**To:** Machine design
**Subject:** Kick-off, 3-axis glue spraying machine

Workshops that make leather-covered boxes still brush or hand-spray adhesive on their flat covering sheets. The result depends on the operator, and mist drifts through the room. They need a free-standing machine that sprays a taught path on a sheet while one person loads, watches and unloads at the front. We plan 100 machines a year.

**Work**
- Water-based white latex on flat sheets. Working field 880 x 520 mm, with 130 mm of height travel.
- 1000 mm/s in both level directions, reached within 50 mm; 400 mm/s vertically.
- 1.5 kg carried at the nozzle: spraying equipment, fittings and hose drag.
- The nozzle keeps within 1 mm of the taught path at full speed.
- Thin sheets must lie still without anything standing above their surface. Mist leaves through the workshop's 100 mm exhaust duct.
- 20 litres of adhesive on hand.

**Place**
- At most 1600 mm wide, 1400 mm deep and 1700 mm high, hoses included. The adhesive supply may stand beside it.
- At most 300 kg with the adhesive supply empty. Workshops rearrange often, so one or two people must be able to move it over a flat floor and then stand it firm.
- The operator may sit: work surface 750 to 900 mm above the floor, knee room at least 900 wide, 450 high and 450 deep.

**Supplies**
- 220 V, 50 Hz, single phase, at most 1400 W. Compressed air at 0.6 MPa.

**Safety and upkeep**
- An emergency stop halts all level motion within 100 mm from full speed, then removes drive power. Nothing may sink when power fails.
- Adhesive mist settles on everything. Guides must survive it, and neither adhesive nor air lines may pass through the electrical space.
- Workshop staff clean and change filters without special tools.

The designer's answer:

### What the spraying asks of the axes

Reaching 1 m/s within 50 mm takes 1²/(2 × 0.05) = 10 m/s². I estimate 19 kg moving front to back (Y), 8 kg left to right (X) and 3 kg vertically (Z), payload included. That gives 190 N, 80 N and, with weight, about 60 N. Spraying loads nothing else, so stiffness and clean guides matter more than strength.

### Moving the gun, not the sheet

A moving table would push its edge at a seated operator and drag the suction duct along. The sheet therefore lies still and a gantry carries the gun.

A beam held at one side would leave one pedestal out. With the head at the far end, 8 kg × 9.81 × 1.02 m = 80 N m would fall on guide rods 40 mm apart, or 2 kN a rod. I use two Y rails, 1145 mm apart, on pedestals with 1050 mm clear between them.

### Belts on one common module

A 16 mm ball screw of 20 mm lead needs 3000 rpm for 1 m/s. Over 1100 mm it whirls near 1700 rpm. Toothed belts have no such limit, so all axes use a 20 mm wide HTD 5M steel-cord belt on 20-tooth pulleys, 100 mm a turn.

All four modules share one 6063 extrusion, 44 mm wide. At 100 machines that is about 300 m a year from one die. Two hardened 8 mm rods slide in from the end, and the profile's lips are rolled shut over them. Each carriage runs on four sealed U-groove rollers; set screws push two of them toward their rod to take up play. Oiled felts in moulded acetal caps wipe the rods. The 1600 caps a year justify moulds.

The belt is drawn to about 250 N. That exceeds Y's 190 N even if one belt carried all of it, so neither side goes slack in normal running. An emergency stop at 450 N can slacken it briefly; if a tooth jumps in the stopping tests, the drives' braking force must come down.

### Force at each axis

The pulley's pitch radius is 15.9 mm.

- **Y:** a 400 W servo, 1.27 N m rated, drives through 18:36 teeth. 2.54 N m gives 160 N, or 150 N after losses; the peak is 450 N against 190 N needed. It turns 1200 rpm at full speed.
- **X:** the same servo with a 3:1 planetary gearbox gives 210 N rated. The drive limits the peak to 450 N for the belt's sake. It turns 1800 rpm.
- **Z:** a closed-loop stepper of 1 N m through 24:48 teeth gives 80 N rated and 120 N peak. Its 1 N m brake holds 2/0.0159 = 126 N against 29 N of weight.

Two Y motors would need synchronising, and one failing would rack the beam. A 12.7 mm cross shaft joins the rails instead. With the head at the left, that rail needs about 127 N, or 2.0 N m. The 1029 mm shaft winds up 0.011 rad, which is 0.17 mm at the belt.

### Strokes and stops

Y runs 614 mm and Z 139 mm between rubber buffers. With the belt clamps at the far end of their adjustment, these shrink to 609 and 134 mm. X would strike the Y carriages first, so it stops on bumpers in the beam plates after 891 mm. The nozzle stands 105 to 245 mm above the table.

### Holding the sheet and taking the mist

Clamps would stand above the sheet and mask part of it from the spray. The 6 mm phenolic table has 550 holes of 4.5 mm on a 40 mm grid, over a suction box. They total 8750 mm², just under the fan inlet's 9500 mm², and no rib covers a hole. A foam filter lies in a drawer that pulls out at the rear after two thumb screws. Steel tubes wall in the fan's inlet against drips. The fan ends in a spigot for the 100 mm duct.

The table is routed. Our router's bed is 1250 mm long, so the right front ear is a separate piece.

### The cabinet

A frame of 38.1 mm square tube, 1.5 mm thick, is sawn and MIG welded in a jig, then skinned in laser-cut and folded steel sheet, 0.91 or 1.21 mm thick. At this volume press tools would not pay, and laser cutting needs none. The welded cabinet is powder coated whole. Holes for the rails are drilled from one jig after welding, because welding moves the frame.

The knee recess is 1041 wide, 510 high and 550 mm deep. Four braked castors of 100 kg each carry the machine, which weighs about 245 kg without its tank. On a flat floor that is about 61 kg each. Over a bump it can rock on two of them, which then take about 123 kg each, over a fifth more than their rating. The brief asks only for a flat floor, and the usual rule of three bearing wheels gives 245/3 = 82 kg each, so these castors stay. For uneven floors they must give way to 150 kg ones. M16 feet then lift the wheels by up to 37 mm with the whole nut engaged.

### Milled and turned gantry parts

Carriages, end housings, beam plates and the gun arm are milled from 6061, as 100 to 800 a year suit neither casting nor forging. Dowels place the rail supports, beam and head, so they return to position after service. Pulley shafts are turned from 303 stainless and their seats ground in line.

### Wires, air and glue kept apart

Controller, drives and safety relay sit on a plate behind the right door. A welded roof with one sealing gland shuts this bay off from the pedestal above. Cables rise through it and follow two cable chains to the head. Glue and atomising hoses run outside the back to unions in the hood's rear panel, then join the chains. The 25 litre tank stands beside the machine.

The emergency stop first brakes both servos, engages the Z brake and shuts the needle. After 0.3 s it opens the drives' safe-torque-off inputs and two contactors. Cutting power at once would give away the controlled braking.

### Assembly and service

The cabinet is welded and coated, then fitted with feet, fan, table and electrics. Modules are built on the bench. The left Y module goes down first, then the cross shaft, then the right; the rails are set parallel and dowelled. The finished beam is lowered on, followed by chains, hoses and covers. Once the belt is undone at its clamp, an idler's end housing comes off by four screws while its end plate stays on the profile.

### Check against the brief

- **Field 880 x 520 x 130:** met, with 891 x 609 x 134 at worst. X has only 5.5 mm to spare at each end, so most of its run-up lies inside the field.
- **Speeds, run-up and payload:** met by calculation, on estimated masses.
- **Path within 1 mm:** to be tested. Shaft wind-up takes 0.17 mm; give in the jaw couplings and belts comes on top.
- **Sheet held still, mist removed:** to be tested with thin leather. The duct size is met.
- **Adhesive:** met, 25 litre tank.
- **Size:** met, about 1455 wide over feet and pendant, 1250 deep with hoses, 1537 high on raised feet. The depth with the front guards is still to be checked.
- **Mass:** about 260 kg with the empty tank, against 300 kg allowed, estimated; to be weighed.
- **Moving and standing:** met on a flat floor, by castors and feet; a bump can overload two castors by over a fifth.
- **Work height and knee room:** met, 795 to 832 mm and the recess above. The recess floor is a step at least 166 mm up, which some operators will dislike.
- **Power:** met. Fan 370 W, X 240 W, Y 160 W and 24 V loads 125 W make 895 W before losses, for which the 1400 W allowed leave 505 W.
- **Air at 0.6 MPa:** met; regulators reduce it for the tank and the gun.
- **Stopping within 100 mm:** braking takes 1²/(2 × 450/19) = 21 mm, or about 25 mm with the motor's own inertia, plus the relay's delay; to be tested.
- **No sinking:** met by the Z brake.
- **Mist on guides:** wiper life to be tested. **Separate electrical space:** met, as no adhesive or air line enters the bay, but no wall parts it from the air lines at the cabinet's left, over 1 m away. The buyer must still say whether that will do; if not, a sheet wall has to be added.
- **Upkeep:** met for the filter, which comes out by hand; cleaning through the open front is to be tested.

Three weak spots remain. The front is open to the moving gun, which can strike the operator's hands at 1 m/s. Every machine needs fixed guards and a light curtain there that stops the axes as the emergency stop does but leaves the contactors closed, as every loading breaks it. Whether it can stand far enough from the gun within the 150 mm of depth that the brief leaves must still be checked against the measured stopping time. The fan and switches are not rated for solvent vapour, which rules out solvent-based contact adhesive. An unmarked tank would invite it, so an aluminium sign glued to the rim of the tank's lid says NO SOLVENT in engraved letters 10 mm high. An explosion-proof fan and drives would go far beyond the latex asked for. The valve's air tube passes the X motor by only about 10 mm at the end of the stroke. Its loop must be watched over the full travel before release, and clipped closer to the head if it can touch.

### Unguarded gun

The model that follows has neither the front guards nor the light curtain. Protection of the operator's hands is therefore missed, and this holds up the machine's release.

design.py (build123d, millimetres) builds the pieces and their assembly, and ends with product, the parts list, where each made piece names the folder of its shop programs. Its other words: bodies: what moves as one, the first standing still; joins: how the copies of a body hold; joints: a tree, each at 0 in the pose drawn; couples: gears, screws, belts and cables; cables: drawn only; order: each copy with the way it comes from, and how far; show: about six seconds of the product at work; yearly: how many are made in a year; spec: the ratings, loads, sizes and flows of such a product; drives: what moves each axis; tools: tool points with their payload; unit: two parts of one bought reducer or screw; tolerances: datums, sizes and fits that matter, by piece. Part 1 of 5:

FILE: design.py
"""Three-axis glue spraying machine: welded cabinet, belt-driven gantry, spray gun and pressure tank."""
import math
from collections import defaultdict
from functools import cache

from build123d import *


# ---------------------------------------------------------------- sizes: stock
THIN, SKIN, GALV, PLATE, HEAVY, THICK = 0.91, 1.21, 2.28, 3.04, 4.76, 6.35  # sheet gauges
BEND_R = {THIN: 1.3, SKIN: 1.3, PLATE: 3.2, HEAVY: 5.1}
TUBE, TUBE_WALL = 38.1, 1.5  # inner frame
HOOD_TUBE, HOOD_WALL = 25.4, 1.5
CLEAR = {3: 3.4, 4: 4.5, 5: 5.5, 6: 6.6}
THREAD = {3: 0.5, 4: 0.7, 5: 0.8, 6: 1.0}
SINK, PILOT, RIVET_HOLE = 2.24, 2.2, 7  # head of ISO 10642, in diameters; holes for an ST2.9 screw and an M5 rivet nut
CLINCH_HOLE, STANDOFF_HOLE, STUD_HOLE = 5.4, 4.2, 4  # for a self-clinching nut M4, standoff M3 and stud M4
DOWEL, DOWEL_L, DOWEL_IN, DOWEL_TIGHT, DOWEL_SLIP, DOWEL_DRILL = 5, 12, 7, 4.98, 5.03, 4.8  # ISO 2338, in reamed holes
KEYS, KEY_L = {10: (3, 1.8, 1.4), 12: (4, 2.5, 1.8), 14: (5, 3, 2.3)}, 16  # by shaft: width, depth in the shaft and in the hub (DIN 6885)

# ---------------------------------------------------------------- sizes: cabinet
WIDTH, DEPTH, HEIGHT = 1400, 1100, 1500
HALF, INSIDE = WIDTH / 2, WIDTH / 2 - SKIN
BASE_Z, DECK_Z, TABLE_T = 120, 789, 6
RING_Z = BASE_Z + THICK
FLOOR_Z = RING_Z + TUBE + SKIN
TOP_RING_Z = DECK_Z - TUBE
RAIL_X, RAIL_SPAN = INSIDE - TUBE / 2, 2 * (INSIDE - TUBE)
RAIL_Y = (SKIN + TUBE / 2, DEPTH - SKIN - TUBE / 2)
SIDE_RAIL, BEARER = DEPTH - 6, DEPTH - 2 * (SKIN + TUBE)
BEARER_X, RIB_Y, BOX_RIB_Y, FLOOR_RAIL_Y = (-538, 488), (80, 320, 520, 920), (290, 565), 280
POST, POST_Z = TOP_RING_Z - FLOOR_Z, (TOP_RING_Z + FLOOR_Z) / 2
POST_HOLES = (-200, -170, 170, 200)
KNEE_X, KNEE_DEPTH, APRON_Z = (-545, 496), 550, 676
GAUGE_RECESS = (-685, -563, 288, 80)  # left, right, bottom, depth
CONTROL_RECESS = (514, 682, 196, 70)
DOOR_Y, BAND, DOOR_FLANGE, GAP = (75, 1040), 70, 15, 2
DOOR_Z = (BASE_Z + BAND + GAP, DECK_Z - BAND - GAP)
DOOR_MID = (sum(DOOR_Y) / 2, sum(DOOR_Z) / 2)
SILL_INSET, LATCH_Y, LATCH_HOLE = 82, 160, (24, 80)
DOOR_POST_Y, HINGE_IN, HINGE_Z = 120, 10, 235  # concealed hinges: their pins from the door's face and rear edge, and from its mid height
PEDESTAL_X, PEDESTAL_Y, PEDESTAL_Z, PEDESTAL_END = (-550, 500), 100, 1100, 1083
REAR_WALL_Y, REAR_WALL_GAP, SHELF_END = 1030, 6, 1092
HOOD_Y, HOOD_TOP = 260, HEIGHT - THIN
HOOD_X, HOOD_UNDER = HALF - HOOD_TUBE, HOOD_TOP - HOOD_TUBE
HOOD_MID = ((HOOD_Y + DEPTH) / 2, (DECK_Z + HOOD_UNDER) / 2)
SIDE_OPENING, REAR_OPENING, OPENING_H = DEPTH - HOOD_Y - 2 * HOOD_TUBE, 2 * HOOD_X, HOOD_UNDER - DECK_Z
GUSSET, GUSSET_HOLE = 60, 20
NAMEPLATE, NAMEPLATE_HOLES, NAMEPLATE_Z = (260, 110), (244, 96), (732, 1400)
GROMMET_Z, PENDANT_AT = 1410, (345, 1300)
FOOT_X, FOOT_Y, FOOT_LIFT, FOOT_THREAD, STEM_HOLE = 679, (35, 1076), 28, (57, 157), 18  # the feet are wound up for moving, and down for work
WELD_PILOT, WELD_NUT_HOLE = (18.8, 16.8, 1.8), 19  # the pilot of a DIN 929 weld nut M16 (outside, bore, height), and its hole
CASTOR_IN, CASTOR_HOLES, CASTOR_WHEEL = (134, 40), (64, 44), 75  # from its foot
TABLE_END, TABLE_PITCH, TABLE_GRID, TABLE_HOLE = 1072, 40, (25, 22), 4.5
TABLE_MID = (sum(PEDESTAL_X) / 2, 560)
TABLE_FRONT_SCREWS, TABLE_SIDE_SCREWS, TABLE_RIB_SCREWS = (-630, 530, 630), (80, 240, 520, 920), (-165, 165)
TABLE_SEAM = PEDESTAL_X[1] - 1  # the router's bed is 1250 long, so the table's right ear is a piece of its own
SUCTION_Z, FAN_AT, FAN_INLET, FAN_PCD = 680, (-100, 830), 110, 150
FAN_OUTLET, EXHAUST_D = (-10, 600), 100  # spigot for a 100 mm duct to the open air
RUNNER_X, DRAWER, DRAWER_FRONT, DRAWER_SCREWS = 110, (246, 526, 22), (310, 30), ((-140, 15), (140, 15))  # the filter over the fan's inlet
REAR_SCREWS, COVER_X = (-520, -175, 175, 520), 560
MAINS_AT, TANK_EARTH_AT, GLAND_HOLE = (610, 215), (610, 290), 20.5  # in the right corner cover
AIR_X, AIR_UNIONS, UNION_HOLE = -585, {"tank": (215, 6), "atomising": (400, 8), "inlet": (470, 8), "pilot": (560, 6)}, 16.5  # height and tube in the left corner cover
HOSE_X, HOSE_UNIONS, HOSE_CLIPS, CLIP_PITCH = 607, {"glue": 1125, "atomising": 1158}, (880, 680), 20  # through the hood's rear panel and along the right pedestal
ROOF_GLAND_AT, ROOF_GLAND = (620, 520), 50  # in the electrical bay's roof
ROOF_Z, ROOF_LAP = DECK_Z - SKIN, 0.5  # that roof lies on the round corners of four tubes, flush with their tops
GAUGE_X, GAUGE_Z, REGULATOR_Z = -634, (577, 441), (515, 379)
PANEL_X, ISOLATOR_Z, PLUG_Z = (556, 594, 632), 583, 277
BUTTONS = [("Red cap", PANEL_X[1], 506), ("Green cap", PANEL_X[0], 451), ("Green cap", PANEL_X[2], 451),
           ("Selector knob", PANEL_X[0], 361), ("Selector knob", PANEL_X[2], 361)]
BUTTON_HOLE, STOP_AT = 22.5, (628, 887)  # IEC 60947-5-1, 22 mm
LAMP_SCREWS = (-290, 290)

# ---------------------------------------------------------------- sizes: belt module
# A module's own axes: x along the travel, y along the pulley shafts, z toward the carriage.
PROFILE_W, PROFILE_BOTTOM, PROFILE_TOP, CHANNEL = 44, -28, 10, 29.6
ROD_D, ROD_Y, ROD_Z, ROD_PLAY = 8, 20, 15, 1
LIP_TOP, LIP_BACK, LIP_TIP, LIP_OPEN = 20.5, 16.3, 20.3, 5  # extruded a few degrees open, and rolled shut on the rod
SLOT_MOUTH, SLOT_LIP, SLOT_W, SLOT_DEEP = 6, 1.8, 11, 6.2  # 6 mm T-slot for M5 nuts
BOTTOM_SLOT_Y, SIDE_SLOT_Z = 11, -12
PORTS, PORT_D, PORT_TAP, PORT_OPEN = [(y, z) for y in (-10.5, 10.5) for z in (-6, 4)], 3.3, 12, 70  # open screw ports
HOUSING_L, HOUSING_W, HOUSING_H, PULLEY_X = 46, 50, 56, 27
END_T, END_SPIGOT, SPIGOT_GAP, BELT_SLOT = 7, 2, 22, (24, 6)  # the end plate between profile and housing
POCKET_W, POCKET_H, POCKET_R = 30, 40, 6.5
BEARING_BORE, BEARING_D, BEARING_W, SHOULDER_D = 10, 26, 8, 22  # 6000-2RS
SEAT_Y, SEAT_D, JOURNAL_D, FLOAT = HOUSING_W / 2 - BEARING_W, BEARING_D + 0.02, BEARING_BORE + 0.01, 0.1  # the outer rings slide in, the inner ones are pressed on (m5)
REGISTER_D, REGISTER_DEEP, LEAD_IN = 32, 1.6, 0.5  # centres a gearbox on the bearing's seat
CAP_SCREWS = [(y, z) for y in (-20.5, 20.5) for z in (-23.5, 23.5)]
MOUNT_HOLES, MOUNT_DEEP = [(x, z) for x in (-14.5, 14.5) for z in (-17, 17)], 14
CAP_LAND, CAP_CROWN, BUFFER_OUT, BUFFER_W = 4.5, 11, 10, 25
PULLEY_TEETH, PITCH, BELT_W, BELT_T = 20, 5, 20, 1.6  # HTD 5M
LEAD = PULLEY_TEETH * PITCH
SHAFT_D, SHAFT_END, STUB_KEY, FLAT = 12, 50, 40.5, 0.5
CARRIAGE_L, CARRIAGE_W, CARRIAGE_TOP, SKIRT, SKIRT_Z = 112, 104, 34, 3.5, 5
ROLLER_X, ROLLER_Y, ROLLER_D, ROLLER_W, WASHER_T = 34, 35, 24, 11, 1.6  # SG20 rollers
CARRIAGE_UNDER = ROD_Z + ROLLER_W / 2 + WASHER_T
SQUARE_NUT, NUT_Z, NUT_POCKET, NUT_TRAVEL = (10, 5), 24.6, (10.2, 17), 1.2  # a set screw in the carriage's side pushes a roller's nut toward its rod
PLATE_ROWS, PLATE_Y, PLATE_T, CBORE_D, CBORE_H = (-51, -17, 17, 51), 44, 10, 9.5, 5.2
WIPER_T, WIPER_SCREW, WIPER_WALL, WIPER_DRAFT, PIP_HOLE = 8, (38, 28), 2, 3, 2.2
WIPER_PIP, FELT_TOP, FELT_BACK, FELT_WAY, FELT_PRESS = (30, 24.5), 23.5, 33, 9, 0.3  # an oiled felt inside each cap bears on the rod
CLAMP_L, CLAMP_W, CLAMP_TOP, JAW_BOTTOM, JAW_SCREW_Y = 12, 28.4, 33.6, 11, 11.7
JAW_END, CLAMP_FOOT, JAW_SCREW_X = -31.5, 20, (-10.5, -25.5)  # the clamp's foot reaches under the carriage
GUIDE_W, GUIDE_DEEP, TONGUE_TOP, TONGUE_END = 12, 1.5, 23.3, -16  # its tongue runs in a groove there
JAW_GROOVE, JAW_GROOVES = (3.175, 2.2), [2 - PITCH * i for i in range(7)]  # a 1/8 inch cutter's width, for seven teeth of the HTD 5M belt
TAKE_UP = PITCH / 2  # each clamp stands 0 to 5 off the carriage: two screws draw the belt to about 250 N, and the jack screw between them locks it
TENSION_Y, TENSION_Z, JACK_Z, TENSION_BORE, BELT_WAY = 9, 25.5, 30.5, (7.5, 4.2), BELT_W + 1
SENSOR_SCREWS, SENSOR_FOOT, SENSOR_H, SENSOR_Z = ((-5.25, -23.5), (5.25, -23.5)), 20, 17, (-33.5, 0.5)
FLAG_L, FLAG_W, FLAG_GAP = 30, 24, 2  # steel flag over a switch that senses to 5

# ---------------------------------------------------------------- sizes: gantry
Y_RAIL_X, Y_START, Y_LENGTH, Y_AXIS_Z, Y_CARRIAGE = (-615, 530), 220, 775, 1140, 470
X_START, X_LENGTH, X_AXIS_Y, HEAD_X = -590, 1120, 440, -62
BEAM_PLATE_Z = Y_AXIS_Z + CARRIAGE_TOP + PLATE_T
X_AXIS_Z = BEAM_PLATE_Z + HOUSING_W / 2 + 1
HEAD_PLATE_Y = X_AXIS_Y - CARRIAGE_TOP - PLATE_T
Z_START, Z_LENGTH, Z_AXIS_Y, Z_CARRIAGE = 1082, 300, HEAD_PLATE_Y + PROFILE_BOTTOM, 1190
# Y and Z run from buffer to buffer. X would meet the Y carriages first, and stops on a rubber bumper in each beam plate.
# The controller's limits keep the working field of 880 x 520 x 130 inside these strokes.
BUMPER_X, BUMPER_IN, BUMPER_OUT, PLATE_R = (-61, -35), 9, 11, 5
NOSE, WIPED = CARRIAGE_L / 2 + TAKE_UP + CLAMP_L + BUFFER_OUT, CARRIAGE_L / 2 + WIPER_T + BUMPER_OUT
Y_RANGE = (Y_START + NOSE - Y_CARRIAGE, Y_START + Y_LENGTH - NOSE - Y_CARRIAGE)
X_RANGE = (Y_RAIL_X[0] + CARRIAGE_W / 2 + WIPED - HEAD_X, Y_RAIL_X[1] - CARRIAGE_W / 2 - WIPED - HEAD_X)
Z_RANGE = (Z_START + NOSE - Z_CARRIAGE, Z_START + Z_LENGTH - NOSE - Z_CARRIAGE)
SHAFT_Y = Y_START + Y_LENGTH + PULLEY_X
SUPPORT_Y, SUPPORT_L, SUPPORT_PITCH, SUPPORT_WALL, SUPPORT_FOOT_X = (311, 952), 80, 50, 6.5, 42
BEAM_PLATE_X, BRACKET_Y, BRACKET_FOOT, TRAY_X = (-64, 120), 38, (20, 40), 80
BEAM_TAIL = (68, 28)  # where the plate narrows to pass the Y belt's guard
ANGLE, BRACKET_W = 50.8, 92
HEAD_PLATE, HEAD_SCREW_Z, SPARE_HOLES = (116, 128), 25, (102, 112)
ARM_TOP, ARM_NECK, ARM_END, ARM_W, GUN_AT = 65, -43, -196, 44, -182
BADGE, BADGE_HOLES, BADGE_X = (82, 88), (76, 64), 8
GUN_POST_D, GUN_POST_L, GUN_OFFSET, GUN_STANDOFF, NOZZLE = 16, 44, -16, 30, -85
COUPLING_D, COUPLING_L, COUPLING_Y, COUPLING_BORE, COUPLING_SCREW, CROSS_D = 30, 40, 36, 18, 7, 12.7
CROSS_PIN, CROSS_PIN_L, CROSS_PIN_AT = 4, 28, 32  # ISO 8752, through each coupling's hub and the cross shaft
CROSS_START = COUPLING_Y + COUPLING_L - COUPLING_BORE  # the couplings slide on the keyed stubs, which takes up the cabinet's tolerance
CROSS_L = Y_RAIL_X[1] - Y_RAIL_X[0] - 2 * CROSS_START
SERVO, SERVO_SPIGOT, SERVO_PCD, SERVO_SHAFT, SERVO_FLANGE, SERVO_BODY, SERVO_L = 80, 70, 90, 14, 10, 73, 97  # IEC 80 mm servo flange
GEARBOX_H, GEARBOX_D, GEARBOX_FLANGE, GEARBOX_BLOCK = 65, 54, 11, (60, 10)
X_RATIO, GEAR_ROOM, GEARBOX_BOLT_Z = 3, (30, 2, 30, 60), 52  # the room inside: across, floor, middle, roof
Y_TEETH, Y_CENTRES, Y_BELT_X, Y_MOTOR_X, Y_BRACKET_SCREWS = (18, 36), 136, 572, 590, ((22, -30), (22, 30))
Y_BRACKET_W = 120  # reaches past both ends of the belt's slot in the pedestal's top
Y_GUARD, Y_GUARD_SCREWS = (588, 34, 28), ((24, -10), (24, 10))  # its face, half width and depth
NEMA, NEMA_SPIGOT, NEMA_HOLES, NEMA_SHAFT, NEMA_L = 57, 38.1, 47.14, 8, 96  # NEMA 23
Z_TEETH, Z_CENTRES, Z_PLATE_T, Z_GUARD_H, Z_BELT_AT = (24, 48), 75.5, 6, 30, 17
Z_CASE, Z_GUARD_SCREWS, GUARD_ROOF, GUARD_BOSS, WINDOW_DEEP = (-32, 109, 66), ((-23.5, -24.5), (-23.5, 24.5), (43, 0)), 4, 10, 9
CHAIN_W, CHAIN_H, CHAIN_PITCH = 40, 22, 30
X_CHAIN_Y, X_CHAIN_Z, X_ANCHOR, TRAY_W, TRAY_H = Y_CARRIAGE + TRAY_X, 1355, 20, 52, 20
PILOT_CLIP = (12, 38)  # from the X chain's moving end
Y_CHAIN_X, Y_CHAIN_Z, Y_CHAIN_Y, Y_ANCHOR, Y_CHAIN_FOOT = 650, 1265, 502, 600, (20, 34)
DROP_AT, DROP_D = (Y_CHAIN_X, 520), 40  # cable way in the right pedestal

# ---------------------------------------------------------------- sizes: electrics and tank
UPRIGHT_X, UPRIGHT_Y = KNEE_X[1] + SKIN + TUBE / 2, (200, 1000)
PANEL_SIZE, DIN_V, DIN_L, DIN_SCREWS = (840, 440), -135, 600, (-285, 285)
DUCT, DUCT_V, DUCT_SLOTS, DUCT_SCREWS = (750, 60, 80), -18, (8, 12.5), ((-300, -15), (300, -15))  # slots: width and pitch
BOARD, BOARD_HOLES, BOARD_AT, STANDOFF = (110, 70), (100, 60), (-170, 120), 12
BOARD_INLET, BOARD_OUTPUTS = -40, {"Brake": -16, "Needle": 2, "Air": 20, "Fan": 38}  # terminals along its lower edge
SCREWED = {"Servo drive": ((45, 160, 130), [(337.5, 115), (275, 115)]), "Stepper drive": ((34, 118, 76), [(215, 115)]),
           "Motion controller": ((170, 110, 36), [(40, 120)]), "Mains filter": ((50, 85, 40), [(-320, 110)])}
CLIPPED = {"Breaker": ((36, 82, 70), [-255]), "Contactor": ((45, 78, 86), [-205, -155]), "Safety relay": ((45, 99, 112), [-100]),
           "Fan relay": ((27, 78, 66), [-55]), "Power supply": ((63, 125, 113), [0]), "Terminal strip": ((150, 56, 52), [160])}
EARTH_AT, PANEL_EARTH, DOOR_EARTH = (350, -120), (490, 230), (380, 0)  # flush studs, one for each wire
FLOOR_EARTHS = {"feed": (600, 800), "right door": (600, 850), "rear panel": (600, 900), "left door": (-600, 900), "Left hood panel": (-600, 850)}
ROOF_EARTHS = {"Right hood panel": (600, 760), "Rear hood panel": (560, 900)}
HOOD_EARTH = {SIDE_OPENING: (0, -300), REAR_OPENING: (600, -300)}
TANK_AT, TANK_TURN, TANK_R, TANK_WALL, TANK_TOP = (918, 352), -6, 152, 2.5, 385
TANK_PIN, LUG_TOP, OUTLET_AT = (177, 338), 428, (38, -58)
SIGN, SIGN_TURN, SIGN_TEXT = (92, 16, 1), -45, "NO SOLVENT"  # on the rim of the tank's lid, toward the front and away from the cabinet, for whoever fills the tank
LETTER, LETTER_TURN = (2.4, 4.4, 1.2), 3  # half width, half height and stroke; degrees from letter to letter
STROKES = {"N": ["1739"], "O": ["13971"], "S": ["974631"], "L": ["713"], "V": ["729"], "E": ["9713", "46"], "T": ["79", "82"], " ": []}  # over a numeric keypad, 1 at the lower left

X, Y, Z = Vector(1, 0, 0), Vector(0, 1, 0), Vector(0, 0, 1)
CUT = Mode.SUBTRACT
ON_FLOOR = (Align.CENTER, Align.CENTER, Align.MIN)
PLAN, SECTION, FRONT = Plane.XY, Plane.YZ, Plane.XZ  # FRONT looks toward -y


# ---------------------------------------------------------------- sketches and features
def corners(a, b, x=0, y=0):
    return [(x + i * a / 2, y + j * b / 2) for i in (-1, 1) for j in (-1, 1)]


def polar(r, angle, x=0, y=0):
    return x + r * math.cos(math.radians(angle)), y + r * math.sin(math.radians(angle))


def mirrored(half):
    """A whole outline from its right half."""
    return half + [(-p[0], *p[1:]) for p in reversed(half) if p[0]]


def outline(points):
    """A polygon; a third number rounds that corner."""
    if sum(a[0] * b[1] - b[0] * a[1] for a, b in zip(points, points[1:] + points[:1])) < 0:
        points = points[::-1]
    with BuildSketch() as sketch:
        Polygon(*[p[:2] for p in points], align=None)
        for p in points:
            if len(p) > 2:
                fillet(sketch.vertices().sort_by_distance((p[0], p[1], 0))[0], p[2])
    return sketch.sketch


def rectangle(x0, x1, y0, y1, r=0):
    return outline([(x, y, r) if r else (x, y) for x, y in ((x0, y0), (x1, y0), (x1, y1), (x0, y1))])


def octagon(x0, x1, y0, y1, c):
    return outline([(x0 + c, y0), (x1 - c, y0), (x1, y0 + c), (x1, y1 - c), (x1 - c, y1), (x0 + c, y1), (x0, y1 - c), (x0, y0 + c)])


def hexagon(flats):
    return outline([polar(flats / math.sqrt(3), 60 * i) for i in range(6)])


def slot(x, y, length, width, angle=0):
    with BuildSketch() as sketch:
        with Locations((x, y)):
            SlotOverall(length, width, rotation=angle)
    return sketch.sketch


def folded(points, t):
    """The section of a sheet with square bends: one face runs through the points, the metal lies on their left."""
    ways = [(Vector(b) - Vector(a)).normalized() for a, b in zip(points, points[1:])]
    near, far, r = [], [], BEND_R[t]
    for i, p in enumerate(points):
        sides = ways[max(i - 1, 0):i + 1]
        q = Vector(p) + sum((Z.cross(w) for w in sides), Vector()) * t
        radii = ((), ()) if len(sides) == 1 else ((r + t,), (r,)) if sides[0].cross(sides[1]).Z > 0 else ((r,), (r + t,))
        near.append((*p, *radii[0]))
        far.append((q.X, q.Y, *radii[1]))
    return outline(near + far[::-1])


def prism(sketch, plane, start, end, mode=Mode.ADD, taper=0):
    extrude(plane.offset(start) * sketch, amount=end - start, dir=plane.z_dir, taper=taper, mode=mode)


def turned(points, place=Location(), mode=Mode.ADD):
    """Revolves (radius, height) points about the z axis of the place."""
    revolve(place * (FRONT * outline(points)), axis=Axis.Z.located(place), mode=mode)


def block(x0, x1, y0, y1, z0, z1, mode=Mode.ADD):
    with Locations(((x0 + x1) / 2, (y0 + y1) / 2, (z0 + z1) / 2)):
        Box(abs(x1 - x0), abs(y1 - y0), abs(z1 - z0), mode=mode)


def at(origin, z=Z, x=None):
    z = Vector(z)
    return Location(Plane(origin, x if x is not None else Y if abs(z.X) > 0.9 else X - z * (z.X / z.dot(z)), z))


def pins(d, starts, way, length, mode=Mode.ADD):
    with Locations(*[at(p, way) for p in starts]):
        Cylinder(d / 2, length, align=ON_FLOOR, mode=mode)


def holes(d, mouths, way, depth):
    pins(d, mouths, way, depth, CUT)


def through(d, spots, top, depth=None):
    """Holes down from the height top."""
    holes(d, [(x, y, top) for x, y in spots], -Z, depth or top)


def tapped(size, mouths, way, depth):
    """Blind threads, with the tap drill's room beyond them."""
    holes(size, mouths, way, depth)
    holes(size - THREAD[size], mouths, way, depth + 3 * THREAD[size])


def sunk(size, mouths, way, depth):
    with Locations(*[at(p, -Vector(way)) for p in mouths]):
        CounterSinkHole(CLEAR[size] / 2, SINK * size / 2, depth, 90)


def counterbored(mouths, way):
    with Locations(*[at(p, -Vector(way)) for p in mouths]):
        CounterBoreHole(CLEAR[5] / 2, CBORE_D / 2, CBORE_H, PLATE_T)


def reamed(d, mouths, way, depth):
    """Blind dowel holes, with the drill's room beyond them."""
    holes(d, mouths, way, depth)
    holes(DOWEL_DRILL, mouths, way, depth + 1)


def key_floor(shaft):
    return shaft / 2 - KEYS[shaft][1]


def key_top(shaft):
    return key_floor(shaft) + KEYS[shaft][0]


def keyway(bore, z0, z1, side=1):
    """In a hub on the z axis, toward x."""
    width, _, deep = KEYS[bore]
    block(0, side * (bore / 2 + deep), -width / 2 - 0.01, width / 2 + 0.01, z0, z1, CUT)


def tube(size, wall, length):
    """Square tube along x, about its middle."""
    prism(rectangle(-size / 2, size / 2, -size / 2, size / 2, 2 * wall), SECTION, -length / 2, length / 2)
    inner = size / 2 - wall
    prism(rectangle(-inner, inner, -inner, inner, wall), SECTION, -length / 2, length / 2, CUT)


def pan(a, b, depth, inset=0, t=SKIN):
    """A sheet a x b over its four flanges, face down on z = 0. The flanges stop inset short of the corners."""
    edge = BEND_R[t] + t
    block(edge - a / 2, a / 2 - edge, edge - b / 2, b / 2 - edge, 0, t)
    for plane, across, along in ((FRONT, a / 2, b / 2), (SECTION, b / 2, a / 2)):
        reach = along - max(edge, inset)
        prism(folded([(-across, depth), (-across, 0), (across, 0), (across, depth)], t), plane, -reach, reach)


# ---------------------------------------------------------------- cabinet: tube frame
@cache
def make_sill_rail():
    with BuildPart() as rail:
        tube(TUBE, TUBE_WALL, SIDE_RAIL)
        through(STEM_HOLE, [(y - DEPTH / 2, 0) for y in FOOT_Y], TUBE / 2, TUBE)  # the feet's stems
    return rail.part


@cache
def make_deck_rail():
    with BuildPart() as rail:
        tube(TUBE, TUBE_WALL, SIDE_RAIL)
    return rail.part


@cache
def make_toe_rail():
    with BuildPart() as rail:
        tube(TUBE, TUBE_WALL, RAIL_SPAN)
    return rail.part


@cache
def make_apron_rail():
    with BuildPart() as rail:
        tube(TUBE, TUBE_WALL, RAIL_SPAN)
        through(RIVET_HOLE, [(x, 0) for x in TABLE_FRONT_SCREWS], TUBE / 2, TUBE_WALL)
        z = NAMEPLATE_Z[0] + NAMEPLATE_HOLES[1] / 2 - (DECK_Z - TUBE / 2)
        holes(CLEAR[5], [(s * NAMEPLATE_HOLES[0] / 2, -TUBE / 2, z) for s in (-1, 1)], Y, TUBE_WALL)  # room for the nameplate's screws
    return rail.part


@cache
def make_rear_rail():
    with BuildPart() as rail:
        tube(TUBE, TUBE_WALL, RAIL_SPAN)
        through(RIVET_HOLE, [(x, 0) for x in REAR_SCREWS], TUBE / 2, TUBE_WALL)
    return rail.part


@cache
def make_bearer():
    with BuildPart() as rail:
        tube(TUBE, TUBE_WALL, BEARER)
        through(RIVET_HOLE, [(y - DEPTH / 2, 0) for y in TABLE_SIDE_SCREWS], TUBE / 2, TUBE_WALL)
    return rail.part


@cache
def make_base_post():
    with BuildPart() as post:
        tube(TUBE, TUBE_WALL, POST)
        through(RIVET_HOLE, [(x, 0) for x in POST_HOLES], TUBE / 2, TUBE_WALL)
    return post.part


TABLE_RIB = BEARER_X[1] - BEARER_X[0] - TUBE


@cache
def make_table_rib():
    with BuildPart() as rib:
        tube(HOOD_TUBE, HOOD_WALL, TABLE_RIB)
        through(RIVET_HOLE, [(x - sum(BEARER_X) / 2, 0) for x in TABLE_RIB_SCREWS], HOOD_TUBE / 2, HOOD_WALL)
    return rib.part


@cache
def make_box_rib():
    """Stiffens the suction box's floor."""
    with BuildPart() as rib:
        tube(HOOD_TUBE, HOOD_WALL, BEARER_X[1] - BEARER_X[0] - 5)
    return rib.part


RUNNER_Y = (BOX_RIB_Y[-1] + HOOD_TUBE / 2, RAIL_Y[1] - 2.5)
DRAWER_Z = SUCTION_Z + THIN + HOOD_TUBE


@cache
def make_filter_runner():
    """Two of them carry the filter drawer and stiffen the floor round the fan. With a box rib they wall in its inlet against glue that drips."""
    with BuildPart() as runner:
        tube(HOOD_TUBE, HOOD_WALL, RUNNER_Y[1] - RUNNER_Y[0])
    return runner.part


@cache
def make_corner_plate():
    """Carries a castor and a foot; x runs inward from the foot. Turned over, it serves the other hand."""
    inward, back = CASTOR_IN
    with BuildPart() as plate:
        prism(rectangle(FOOT_X - INSIDE + 3, inward + 50, -20, back + 40, 5), PLAN, 0, THICK)
        through(WELD_NUT_HOLE, [(0, 0)], THICK)
        through(6, corners(*CASTOR_HOLES, inward, back), THICK)
    return plate.part


HINGE_X, HINGE_Y, HINGE_BOSS = HALF - HINGE_IN, DOOR_Y[1] - GAP - HINGE_IN, 7


@cache
def make_hinge_lug():
    """Welded to a rear post; x runs outward from the pin. Its crank leaves room for the door's edge, which swings in."""
    post, r = RAIL_Y[1] - TUBE / 2 - HINGE_Y, HINGE_BOSS
    with BuildPart() as lug:
        prism(outline([(r, -r, r - 1), (r, r, r - 1), (-16, r, 2), (-16, post), (-26, post), (-26, -r, 8)]), PLAN, -THICK / 2, THICK / 2)
        through(5, [(0, 0)], THICK / 2, THICK)
    return lug.part


# ---------------------------------------------------------------- cabinet: skins
@cache
def make_floor_pan():
    with BuildPart() as floor:
        prism(octagon(-INSIDE, INSIDE, SKIN, DEPTH - SKIN, 2.5), PLAN, 0, SKIN)
        through(STUD_HOLE, FLOOR_EARTHS.values(), SKIN)
        through(STEM_HOLE, [(s * FOOT_X, y) for s in (-1, 1) for y in FOOT_Y], SKIN)
    return floor.part


@cache
def make_bay_roof():
    """Shuts the electrical bay off from the table's ear, the right pedestal and the hood. Its seam is welded all round."""
    edge = TUBE / 2 - ROOF_LAP
    with BuildPart() as roof:
        prism(rectangle(BEARER_X[1] + edge, RAIL_X - edge, RAIL_Y[0] + edge, RAIL_Y[1] - edge), PLAN, 0, SKIN)
        through(ROOF_GLAND + 0.5, [ROOF_GLAND_AT], SKIN)
        through(STUD_HOLE, ROOF_EARTHS.values(), SKIN)
    return roof.part


@cache
def make_front_skin():
    with BuildPart() as skin:
        prism(folded([(-HALF, DOOR_Y[0]), (-HALF, 0), (HALF, 0), (HALF, DOOR_Y[0])], SKIN), PLAN, BASE_Z, DECK_Z)
        for x0, x1, z0 in ((*KNEE_X, FLOOR_Z), GAUGE_RECESS[:3], CONTROL_RECESS[:3]):
            block(x0, x1, 0, SKIN, z0, APRON_Z, CUT)
        holes(PILOT, [(x, 0, z) for x, z in corners(*NAMEPLATE_HOLES, 0, NAMEPLATE_Z[0])], Y, SKIN)
    return skin.part


@cache
def make_side_band():
    """Its rebate takes the door's flange."""
    length, deep = DOOR_Y[1] - DOOR_Y[0], DOOR_FLANGE + 1.5
    with BuildPart() as band:
        block(-length / 2, length / 2, 0, BAND - BEND_R[SKIN] - SKIN, 0, SKIN)
        prism(folded([(0, 0), (BAND, 0), (BAND, deep), (BAND + 12, deep)], SKIN), SECTION, SILL_INSET - length / 2, length / 2 - SILL_INSET)
    return band.part


def corner_cover(s):
    """Its rear leg is the fixed plate for what enters the cabinet."""
    prism(folded([(s * HALF, DOOR_Y[1]), (s * HALF, DEPTH), (s * COVER_X, DEPTH)][::s], SKIN), PLAN, BASE_Z, DECK_Z)


@cache
def make_left_corner_cover():
    with BuildPart() as cover:
        corner_cover(-1)
        holes(UNION_HOLE, [(AIR_X, DEPTH, z) for z, _ in AIR_UNIONS.values()], -Y, SKIN)
    return cover.part


@cache
def make_right_corner_cover():
    with BuildPart() as cover:
        corner_cover(1)
        for d, (x, z) in ((GLAND_HOLE, MAINS_AT), (STUD_HOLE, TANK_EARTH_AT)):
            holes(d, [(x, DEPTH, z)], -Y, SKIN)
    return cover.part


@cache
def make_knee_liner():
    left, right, back = KNEE_X[0] - SKIN, KNEE_X[1] + SKIN, KNEE_DEPTH + SKIN
    with BuildPart() as liner:
        prism(folded([(right, SKIN), (right, back), (left, back), (left, SKIN)], SKIN), PLAN, 0, APRON_Z - FLOOR_Z)
    return liner.part


@cache
def make_knee_roof():
    with BuildPart() as roof:
        prism(rectangle(KNEE_X[0] - SKIN, KNEE_X[1] + SKIN, SKIN, KNEE_DEPTH + SKIN), PLAN, 0, THIN)
    return roof.part


def recess_place(recess):
    """Behind the middle of a recess, looking out of it."""
    return at(((recess[0] + recess[1]) / 2, recess[3] + SKIN, (recess[2] + APRON_Z) / 2), -Y)


def in_recess(recess, spots):
    middle = recess_place(recess).position
    return [(x - middle.X, z - middle.Z) for x, z in spots]


def recess_pan(recess):
    pan(recess[1] - recess[0] + 2 * SKIN, APRON_Z - recess[2] + 2 * SKIN, recess[3])


@cache
def make_gauge_recess():
    with BuildPart() as recess:
        recess_pan(GAUGE_RECESS)
        through(40.5, in_recess(GAUGE_RECESS, [(GAUGE_X, z) for z in GAUGE_Z]), SKIN)
        through(30.5, in_recess(GAUGE_RECESS, [(GAUGE_X, z) for z in REGULATOR_Z]), SKIN)
    return recess.part


@cache
def make_control_recess():
    with BuildPart() as recess:
        recess_pan(CONTROL_RECESS)
        through(BUTTON_HOLE, in_recess(CONTROL_RECESS, [b[1:] for b in BUTTONS] + [(PANEL_X[1], ISOLATOR_Z)]), SKIN)
        through(16.5, in_recess(CONTROL_RECESS, [(x, PLUG_Z) for x in PANEL_X[::2]]), SKIN)
    return recess.part


SUCTION_MID = (sum(BEARER_X) / 2, DEPTH / 2)
FAN_SCREWS = [polar(FAN_PCD / 2, 45 + 90 * i) for i in range(4)]


@cache
def make_suction_box():
    fan, depth, sill = (FAN_AT[0] - SUCTION_MID[0], FAN_AT[1] - SUCTION_MID[1]), RAIL_Y[1] - RAIL_Y[0], DRAWER_Z - SUCTION_Z
    with BuildPart() as box:
        pan(BEARER_X[1] - BEARER_X[0], depth, TOP_RING_Z - SUCTION_Z, t=THIN)
        through(FAN_INLET, [fan], THIN)
        through(CLEAR[5], [(fan[0] + x, fan[1] + y) for x, y in FAN_SCREWS], THIN)
        block(fan[0] - DRAWER[0] / 2 - 1, fan[0] + DRAWER[0] / 2 + 1, depth / 2 - THIN, depth / 2, sill - 0.5, sill + DRAWER[2] + 1.5, CUT)
        holes(RIVET_HOLE, [(fan[0] + x, depth / 2, sill + z) for x, z in DRAWER_SCREWS], -Y, THIN)
    return box.part


@cache
def make_filter_drawer():
    """Its front lies on the suction box's rear wall, at y = 0, and ends in a lip to pull it by."""
    w, length, high, edge, (wide, top) = DRAWER[0] / 2, *DRAWER[1:], BEND_R[SKIN] + SKIN, DRAWER_FRONT
    with BuildPart() as drawer:
        prism(folded([(-length, high), (-length, 0), (SKIN, 0), (SKIN, top), (35, top)], SKIN), SECTION, edge - w, w - edge)
        prism(folded([(-w, high), (-w, 0), (w, 0), (w, high)], SKIN), FRONT, edge, length - edge)
        block(-wide / 2, wide / 2, 0, SKIN, 7, top - 7)
        holes(CLEAR[6], [(x, 0, z) for x, z in DRAWER_SCREWS], Y, SKIN)
        with Locations((0, -length / 2 + 8, 0)), GridLocations(96, 96, 2, 5):
            Box(88, 88, 2 * SKIN, mode=CUT)
    return drawer.part


PEDESTAL_H = PEDESTAL_Z - PLATE - DECK_Z


@cache
def make_left_pedestal_wall():
    with BuildPart() as wall:
        prism(folded([(-HALF, PEDESTAL_Y), (PEDESTAL_X[0], PEDESTAL_Y), (PEDESTAL_X[0], PEDESTAL_END)], SKIN), PLAN, 0, PEDESTAL_H)
    return wall.part


@cache
def make_right_pedestal_wall():
    with BuildPart() as wall:
        prism(folded([(PEDESTAL_X[1], PEDESTAL_END), (PEDESTAL_X[1], PEDESTAL_Y), (HALF, PEDESTAL_Y)], SKIN), PLAN, 0, PEDESTAL_H)
        holes(BUTTON_HOLE, [(STOP_AT[0], PEDESTAL_Y, STOP_AT[1] - DECK_Z)], Y, SKIN)
    return wall.part


@cache
def make_pedestal_cheek():
    with BuildPart() as cheek:
        prism(rectangle(PEDESTAL_Y + SKIN, HOOD_Y + 0.55, 0, PEDESTAL_H), PLAN, 0, SKIN)
    return cheek.part


def support_screws(side):
    return [(Y_RAIL_X[side] + SUPPORT_FOOT_X, y + s * SUPPORT_PITCH / 2) for y in SUPPORT_Y for s in (-1, 1)]


def support_dowels(side):
    return [(Y_RAIL_X[side] + SUPPORT_FOOT_X, y) for y in SUPPORT_Y]


def pedestal_top(side):
    """The rail's seat, top face on z = 0. Its flange stands 4 from the hood's panel, which keeps fingers out of the pedestal."""
    s, inner, edge = 2 * side - 1, PEDESTAL_X[side], INSIDE - 4
    y0, y1, root = HOOD_Y + HOOD_TUBE + 8, DEPTH - HOOD_TUBE - 8, edge - BEND_R[PLATE] - PLATE
    prism(outline([(inner, PEDESTAL_Y, BEND_R[SKIN] + SKIN), (s * HALF, PEDESTAL_Y), (s * HALF, HOOD_Y), (s * HOOD_X, HOOD_Y), (s * HOOD_X, y0), (s * root, y0),
                   (s * root, y1), (s * (HOOD_X + 9.5), y1), (s * (HOOD_X + 9.5), DEPTH - HOOD_TUBE), (s * HOOD_X, DEPTH - HOOD_TUBE), (s * HOOD_X, PEDESTAL_END),
                   (s * (HOOD_X - 6), PEDESTAL_END), (s * (HOOD_X - 6), SHELF_END), (inner, SHELF_END)]), PLAN, -PLATE, 0)
    prism(folded([(s * edge, -25), (s * edge, 0), (s * (root - 5), 0)][::s], PLATE), FRONT, 4 - y1, -y0 - 4)
    through(RIVET_HOLE, support_screws(side), 0, PLATE)
    through(DOWEL_TIGHT, support_dowels(side), 0, PLATE)


@cache
def make_left_pedestal_top():
    with BuildPart() as top:
        pedestal_top(0)
    return top.part


CHAIN_SCREWS = (-10, 10)
Y_GUARD_NUTS = [(Y_GUARD[0] + x, SHAFT_Y + y) for x, y in Y_GUARD_SCREWS]


@cache
def make_right_pedestal_top():
    with BuildPart() as top:
        pedestal_top(1)
        prism(rectangle(Y_BELT_X - 12, Y_BELT_X + 12, SHAFT_Y - 32, SHAFT_Y + 32, 4), PLAN, -PLATE, 0, CUT)  # the Y motor's belt
        through(DROP_D, [DROP_AT], 0, PLATE)
        through(CLEAR[5], [(Y_MOTOR_X + x, SHAFT_Y + y) for x, y in Y_BRACKET_SCREWS], 0, PLATE)
        through(CLEAR[4], [(Y_CHAIN_X + x, Y_ANCHOR) for x in CHAIN_SCREWS] + [(HOSE_X, y) for y in HOSE_CLIPS], 0, PLATE)
        through(RIVET_HOLE, Y_GUARD_NUTS, 0, PLATE)
    return top.part


@cache
def make_rear_wall():
    with BuildPart() as wall:
        prism(folded([(SHELF_END, PEDESTAL_Z), (REAR_WALL_Y, PEDESTAL_Z), (REAR_WALL_Y, DECK_Z + TABLE_T + REAR_WALL_GAP)], SKIN), SECTION, *PEDESTAL_X)
    return wall.part


# ---------------------------------------------------------------- cabinet: hood and panels
def mitred_tube(length):
    tube(HOOD_TUBE, HOOD_WALL, length)
    for s in (-1, 1):
        end, h = s * length / 2, HOOD_TUBE / 2
        prism(outline([(end, -h), (end, h), (end - s * HOOD_TUBE, h)]), PLAN, -h, h, CUT)


@cache
def make_hood_post():
    with BuildPart() as post:
        tube(HOOD_TUBE, HOOD_WALL, OPENING_H)
    return post.part


@cache
def make_hood_long_rail():
    with BuildPart() as rail:
        mitred_tube(WIDTH)
        holes(PILOT, [(x, HOOD_TUBE / 2, 2) for x in LAMP_SCREWS], -Y, HOOD_WALL)
    return rail.part


@cache
def make_hood_side_rail():
    with BuildPart() as rail:
        mitred_tube(DEPTH - HOOD_Y)
    return rail.part


@cache
def make_roof_rib():
    with BuildPart() as rib:
        tube(HOOD_TUBE, HOOD_WALL, REAR_OPENING)
    return rib.part


@cache
def make_roof():
    with BuildPart() as roof:
        prism(rectangle(2 - HALF, HALF - 2, HOOD_Y + 2, DEPTH - 2, 3), PLAN, 0, THIN)
    return roof.part


@cache
def make_gusset():
    with BuildPart() as gusset:
        prism(outline([(0, 0), (GUSSET, 0), (GUSSET, 4), (4, GUSSET), (0, GUSSET)]), PLAN, -HEAVY / 2, HEAVY / 2)
        through(5, [(GUSSET_HOLE, GUSSET_HOLE)], HEAVY / 2, HEAVY)
    return gusset.part


def panel_screws(opening):
    return corners(opening - 2 * GUSSET_HOLE, OPENING_H - 2 * GUSSET_HOLE)


def hood_panel(opening):
    pan(opening - 2 * GAP, OPENING_H - 2 * GAP, DOOR_FLANGE, GUSSET + 5)
    through(CLEAR[6], panel_screws(opening), SKIN)
    through(STUD_HOLE, [HOOD_EARTH[opening]], SKIN)


@cache
def make_left_hood_panel():
    with BuildPart() as panel:
        hood_panel(SIDE_OPENING)
    return panel.part


@cache
def make_right_hood_panel():
    with BuildPart() as panel:
        hood_panel(SIDE_OPENING)
        through(PILOT, corners(*NAMEPLATE_HOLES, 0, NAMEPLATE_Z[1] - HOOD_MID[1]), SKIN)
        through(CLEAR[5], [(HOOD_MID[0] - PENDANT_AT[0], PENDANT_AT[1] - HOOD_MID[1])], SKIN)
    return panel.part


@cache
def make_rear_hood_panel():
    with BuildPart() as panel:
        hood_panel(REAR_OPENING)
        through(GLAND_HOLE, [(0, GROMMET_Z - HOOD_MID[1])], SKIN)
        through(UNION_HOLE, [(HOSE_X, z - HOOD_MID[1]) for z in HOSE_UNIONS.values()], SKIN)
    return panel.part


DOOR_L, DOOR_H = DOOR_Y[1] - DOOR_Y[0] - 2 * GAP, DOOR_Z[1] - DOOR_Z[0]


@cache
def make_door():
    """Hinged at its rear edge; x runs rearward. Turned over, it serves the other side."""
    h, edge = DOOR_H / 2, BEND_R[SKIN] + SKIN
    with BuildPart() as door:
        block(-DOOR_L / 2, DOOR_L / 2, edge - h, h - edge, 0, SKIN)
        prism(folded([(-h, DOOR_FLANGE), (-h, 0), (h, 0), (h, DOOR_FLANGE)], SKIN), SECTION, SILL_INSET - DOOR_L / 2, DOOR_L / 2 - SILL_INSET)
        with Locations((LATCH_Y - DOOR_MID[0], 0, 0)):
            Box(*LATCH_HOLE, 2 * SKIN, mode=CUT)
        through(STUD_HOLE, [DOOR_EARTH], SKIN)
    return door.part


@cache
def make_door_lug():
    """Welded inside the door; x runs outward from the pin."""
    face, r = HINGE_IN - SKIN, HINGE_BOSS
    with BuildPart() as lug:
        prism(outline([(face, -32), (face, r), (-r, r, r - 1), (-r, -r, r), (face - 4, -32)]), PLAN, -PLATE / 2, PLATE / 2)
        through(6.3, [(0, 0)], PLATE / 2, PLATE)
    return lug.part


REAR_SCREW_Z = (RING_Z + TUBE / 2, DECK_Z - TUBE / 2)


@cache
def make_rear_panel():
    reach = DRAWER_FRONT[0] / 2 + 20
    with BuildPart() as panel:
        prism(rectangle(GAP - COVER_X, COVER_X - GAP, BASE_Z + GAP, DECK_Z - GAP, 3), PLAN, 0, SKIN)
        through(CLEAR[6], [(a, b) for a in REAR_SCREWS for b in REAR_SCREW_Z], SKIN)
        through(EXHAUST_D + 4, [FAN_OUTLET], SKIN)
        through(STUD_HOLE, [PANEL_EARTH], SKIN)
        prism(rectangle(FAN_AT[0] - reach, FAN_AT[0] + reach, DRAWER_Z - 10, TOP_RING_Z - 3, 6), PLAN, 0, SKIN, CUT)  # the filter drawer comes out here
        for i in range(-4, 5):
            prism(slot(400, 330 + 14 * i, 160, 6), PLAN, 0, SKIN, CUT)  # cooling air for the drives
    return panel.part


@cache
def make_nameplate():
    with BuildPart() as plate:
        prism(rectangle(-NAMEPLATE[0] / 2, NAMEPLATE[0] / 2, -NAMEPLATE[1] / 2, NAMEPLATE[1] / 2, 10), PLAN, 0, SKIN)
        through(CLEAR[3], corners(*NAMEPLATE_HOLES), SKIN)
    return plate.part


TABLE_SCREWS = [(x, RAIL_Y[0]) for x in TABLE_FRONT_SCREWS] + [(x, y) for x in BEARER_X for y in TABLE_SIDE_SCREWS] + [(x, y) for x in TABLE_RIB_SCREWS for y in RIB_Y]


@cache
def make_table():
    left, step = PEDESTAL_X[0] + 1, PEDESTAL_Y - 1
    with BuildPart() as table:
        prism(outline([(-HALF, 0, 2), (TABLE_SEAM, 0), (TABLE_SEAM, TABLE_END, 2), (left, TABLE_END, 2), (left, step, 3.5), (-HALF, step, 2)]), PLAN, 0, TABLE_T)
        sunk(5, [(x, y, TABLE_T) for x, y in TABLE_SCREWS if x < TABLE_SEAM], -Z, TABLE_T)
        with Locations((*TABLE_MID, TABLE_T)), GridLocations(TABLE_PITCH, TABLE_PITCH, *TABLE_GRID):
            Hole(TABLE_HOLE / 2, TABLE_T)
    return table.part


@cache
def make_table_ear():
    with BuildPart() as ear:
        prism(outline([(TABLE_SEAM, 0), (HALF, 0, 2), (HALF, PEDESTAL_Y - 1, 2), (TABLE_SEAM, PEDESTAL_Y - 1)]), PLAN, 0, TABLE_T)
        sunk(5, [(x, y, TABLE_T) for x, y in TABLE_SCREWS if x > TABLE_SEAM], -Z, TABLE_T)
    return ear.part


def ears(size, x=0, y=0):
    """The two fixing holes of a unit on the electrical plate."""
    return [(x, y + s * (size[1] / 2 + 6)) for s in (-1, 1)]


PANEL_SCREWS = corners(UPRIGHT_Y[1] - UPRIGHT_Y[0], 2 * POST_HOLES[-1])
CLINCH_NUTS = [p for size, spots in SCREWED.values() for spot in spots for p in ears(size, *spot)] + [(x, DIN_V) for x in DIN_SCREWS] + [(x, DUCT_V + y) for x, y in DUCT_SCREWS]


@cache
def make_electrical_plate():
    with BuildPart() as plate:
        prism(rectangle(-PANEL_SIZE[0] / 2, PANEL_SIZE[0] / 2, -PANEL_SIZE[1] / 2, PANEL_SIZE[1] / 2, 6), PLAN, 0, GALV)
        through(CLEAR[6], PANEL_SCREWS, GALV)
        through(CLINCH_HOLE, CLINCH_NUTS, GALV)
        through(STANDOFF_HOLE, corners(*BOARD_HOLES, *BOARD_AT), GALV)
        through(STUD_HOLE, [EARTH_AT], GALV)
    return plate.part


@cache
def make_output_board():
    with BuildPart() as board:
        prism(rectangle(-BOARD[0] / 2, BOARD[0] / 2, -BOARD[1] / 2, BOARD[1] / 2), PLAN, 0, 1.6)
        through(3.2, corners(*BOARD_HOLES), 1.6)
    return board.part


# ---------------------------------------------------------------- belt modules
def tip_radius(teeth, pitch):
    return teeth * pitch / math.tau - {5: 0.57, 3: 0.38}[pitch]  # HTD pitch line offset


BELT_Z = tip_radius(PULLEY_TEETH, PITCH)

@cache
def profile_section(rolled=True):
    """Before it is rolled, each lip stands a little open about its neck, and the rod slides in from the end."""
    half, mouth, wide, core = PROFILE_W / 2, SLOT_MOUTH / 2, SLOT_W / 2, 6.5
    t_slot = [(-mouth, 0), (-mouth, SLOT_LIP), (-wide, SLOT_LIP), (-wide, SLOT_DEEP), (wide, SLOT_DEEP), (wide, SLOT_LIP), (mouth, SLOT_LIP), (mouth, 0)]
    neck, angle = Vector(ROD_Y - ROD_D / 2, ROD_Z), 0 if rolled else LIP_OPEN
    tip, back, heel, seat = (tuple(neck + (Vector(p) - neck).rotate(Axis.Z, angle))[:2] for p in ((LIP_TIP, LIP_TOP), (LIP_BACK, LIP_TOP), (CHANNEL / 2, LIP_TOP - 2), (ROD_Y, ROD_Z)))
    with BuildSketch() as section:
        add(outline(mirrored([*[(BOTTOM_SLOT_Y + a, PROFILE_BOTTOM + b) for a, b in t_slot], (half, PROFILE_BOTTOM, 1.5), *[(half - b, SIDE_SLOT_Z + a) for a, b in t_slot],
                              (half, ROD_Z - 2), (LIP_TIP, ROD_Z), (*tip, 0.5), back, heel, (CHANNEL / 2, PROFILE_TOP)])))
        add(outline(mirrored([(13.8, -19.8, 1), (13.8, -10, 1), (core, -10, 1), (core, 7.8, 1)])), mode=CUT)  # the belt's return run
        for s in (-1, 1):
            add(rectangle(s * 14.5, s * 19.8, -4.3, 8, 1), mode=CUT)
        with Locations(*mirrored([(ROD_Y, ROD_Z)] if rolled else [(ROD_Y, ROD_Z), seat])):
            Circle(ROD_D / 2, mode=CUT)
        with Locations(*PORTS):
            Circle(PORT_D / 2, mode=CUT)
        for y, z in PORTS:
            inward = 180 * (y > 0)
            add(outline([(y, z), *[polar(core, inward + s * PORT_OPEN / 2, y, z) for s in (-1, 1)]]), mode=CUT)
    return section.sketch


def profile(length, rolled=True):
    section = profile_section(rolled)
    with BuildPart() as bar:
        prism(section, SECTION, 0, length)
        holes(4, [(0, y, z) for y, z in PORTS], X, PORT_TAP)
        holes(4, [(length, y, z) for y, z in PORTS], -X, PORT_TAP)
    return bar.part


@cache
def make_y_profile():
    return profile(Y_LENGTH)


@cache
def make_x_profile():
    return profile(X_LENGTH)


@cache
def make_z_profile():
    return profile(Z_LENGTH)


def housing_outline():
    return octagon(-HOUSING_W / 2, HOUSING_W / 2, -HOUSING_H / 2, HOUSING_H / 2, 2)


def pulley_pocket(play=0):
    w, h = POCKET_W / 2 - play, POCKET_H / 2 - play
    return rectangle(-w, w, -h, h, POCKET_R - play)


@cache
def make_end_plate():
    """x = 0 bears on the profile's end. Its spigot centres the housing, which comes off by the cap's four screws."""
    with BuildPart() as plate:
        prism(housing_outline(), SECTION, 0, END_T)
        prism(pulley_pocket(0.05), SECTION, END_T, END_T + END_SPIGOT)
        block(END_T, HOUSING_L, -POCKET_W, POCKET_W, -SPIGOT_GAP / 2, SPIGOT_GAP / 2, CUT)
        for s in (-1, 1):
            prism(slot(0, s * BELT_Z, *BELT_SLOT), SECTION, 0, END_T + END_SPIGOT, CUT)
        sunk(4, [(END_T, y, z) for y, z in PORTS], -X, END_T)
        holes(4, [(0, y, z) for y, z in CAP_SCREWS], X, END_T)
    return plate.part


@cache
def make_end_housing():
    """An open frame, built up at the press with its pulley, shaft and bearings."""
    side, seat, register = HOUSING_W / 2, SEAT_D / 2, REGISTER_D / 2
    with BuildPart() as housing:
        prism(housing_outline(), SECTION, END_T, HOUSING_L)
        prism(pulley_pocket(), SECTION, END_T, HOUSING_L, CUT)
        for s in (-1, 1):
            turned([(0, 0), (register, 0), (register, REGISTER_DEEP), (seat + LEAD_IN, REGISTER_DEEP), (seat, REGISTER_DEEP + LEAD_IN), (seat, BEARING_W + FLOAT), (0, BEARING_W + FLOAT)],
                   at((PULLEY_X, s * side, 0), -s * Y), CUT)
            holes(4, [(PULLEY_X + x, s * side, z) for x, z in MOUNT_HOLES], -s * Y, MOUNT_DEEP)
        holes(SHOULDER_D, [(PULLEY_X, side, 0)], -Y, HOUSING_W)
        holes(CLEAR[4], [(END_T, y, z) for y, z in CAP_SCREWS], X, HOUSING_L - END_T)
    return housing.part


@cache
def make_end_cap():
    h = HOUSING_H / 2
    with BuildPart() as cap:
        prism(outline(mirrored([(h, 0), (h, CAP_LAND, 1), (17.5, CAP_LAND, 7), (9, CAP_CROWN, 8)])), SECTION, -HOUSING_W / 2, HOUSING_W / 2)
        through(CLEAR[4], CAP_SCREWS, CAP_LAND)
    return cap.part


@cache
def make_buffer():
    """Hooks over the end plate's top edge; y is up."""
    with BuildPart() as buffer:
        prism(outline([(-BUFFER_OUT, -9, 1), (0, -9), (0, 0), (12, 0), (12, 4, 2), (-BUFFER_OUT, 4, 2)]), PLAN, -BUFFER_W / 2, BUFFER_W / 2)
    return buffer.part


def shaft_half(end):
    """Radii and heights from the pulley's seat outward: the journal, and past it a stub for a coupling or pulley."""
    seat, r, stub, side = SHAFT_D / 2 - 0.01, JOURNAL_D / 2, BEARING_BORE / 2 - 0.01, HOUSING_W / 2
    tip = [(r, side + 1), (stub, side + 1.5), (stub, end - 0.5), (stub - 0.5, end)] if end > side else [(r, end - 0.5), (r - 0.5, end)]
    return [(seat, SEAT_Y - 0.3), (seat - 0.3, SEAT_Y), (r, SEAT_Y), *tip, (0, end)]


def shaft_keys(low, high):
    """The diameter and place of each key: the pulley's, and one on each stub."""
    return [(SHAFT_D, 0)] + [(BEARING_BORE, s * STUB_KEY) for s, end in ((-1, low), (1, high)) if end == SHAFT_END]


def pulley_shaft(low, high):
    with BuildPart() as shaft:
        turned([(r, -z) for r, z in shaft_half(low)[::-1]] + shaft_half(high))
        for d, z in shaft_keys(low, high):
            prism(slot(0, z, KEY_L, KEYS[d][0], 90), SECTION, key_floor(d), d, CUT)
    return shaft.part


SHAFT_ENDS = {"Idler shaft": (HOUSING_W / 2, HOUSING_W / 2), "Drive shaft": (HOUSING_W / 2, SHAFT_END), "Through shaft": (SHAFT_END, SHAFT_END)}


@cache
def make_idler_shaft():
    return pulley_shaft(*SHAFT_ENDS["Idler shaft"])


@cache
def make_drive_shaft():
    return pulley_shaft(*SHAFT_ENDS["Drive shaft"])


@cache
def make_through_shaft():
    return pulley_shaft(*SHAFT_ENDS["Through shaft"])


@cache
def make_cross_shaft():
    inset = COUPLING_Y + CROSS_PIN_AT - CROSS_START
    with BuildPart() as shaft:
        pins(CROSS_D, [(0, 0, 0)], X, CROSS_L)
        through(CROSS_PIN, [(inset, 0), (CROSS_L - inset, 0)], CROSS_D / 2, CROSS_D)
    return shaft.part


PLATE_DOWELS = [(0, s * PLATE_Y) for s in (-1, 1)]


@cache
def make_carriage():
    end, side, slab = CARRIAGE_L / 2, CARRIAGE_W / 2, CARRIAGE_TOP - CARRIAGE_UNDER
    with BuildPart() as carriage:
        block(-end, end, -side, side, SKIRT_Z, CARRIAGE_TOP)
        block(-end, end, SKIRT - side, side - SKIRT, SKIRT_Z, CARRIAGE_UNDER, CUT)
        block(-end, end, -GUIDE_W / 2, GUIDE_W / 2, CARRIAGE_UNDER, CARRIAGE_UNDER + GUIDE_DEEP, CUT)
        through(5, [(x, s * PLATE_Y) for x in PLATE_ROWS for s in (-1, 1)], CARRIAGE_TOP, slab)
        reamed(DOWEL_TIGHT, [(x, y, CARRIAGE_TOP) for x, y in PLATE_DOWELS], -Z, DOWEL_IN)
        for s in (-1, 1):
            x, (wide, long) = s * ROLLER_X, NUT_POCKET
            through(6, [(x, ROLLER_Y)], CARRIAGE_TOP, slab)
            prism(rectangle(x - wide / 2, x + wide / 2, -ROLLER_Y - long / 2, -ROLLER_Y + long / 2, 2.5), PLAN, NUT_Z, CARRIAGE_TOP, CUT)
            prism(slot(x, -ROLLER_Y, CLEAR[6] + NUT_TRAVEL, CLEAR[6], 90), PLAN, CARRIAGE_UNDER, NUT_Z, CUT)
            holes(4, [(x, -side, NUT_Z + SQUARE_NUT[1] / 2)], Y, side - ROLLER_Y - long / 2)
            tapped(3, [(s * end, k * WIPER_SCREW[0], WIPER_SCREW[1]) for k in (-1, 1)], -s * X, 9)
            holes(PIP_HOLE, [(s * end, k * WIPER_PIP[0], WIPER_PIP[1]) for k in (-1, 1)], -s * X, 4)
            tapped(4, [(s * end, k * TENSION_Y, TENSION_Z) for k in (-1, 1)], -s * X, 14)
    return carriage.part


def chamfered(d, length, c=0.5):
    """The flank of a pin, as radii and heights."""
    return [(d / 2 - c, 0), (d / 2, c), (d / 2, length - c), (d / 2 - c, length)]


WIPER_X, FELT_T = (PROFILE_W / 2 + 0.6, CARRIAGE_W / 2), WIPER_T - WIPER_WALL


def wiper_outline(hand):
    return rectangle(hand * WIPER_X[0], hand * WIPER_X[1], SKIRT_Z, CARRIAGE_TOP, 2.5)


def felt_room(hand, past=0):
    """The felt's chamber, and its way to the rod."""
    inner = WIPER_X[0] + WIPER_WALL
    return (rectangle(hand * inner, hand * FELT_BACK, SKIRT_Z + WIPER_WALL, FELT_TOP, 1),
            rectangle(hand * (WIPER_X[0] - past), hand * (inner + WIPER_WALL), ROD_Z - FELT_WAY / 2, ROD_Z + FELT_WAY / 2))
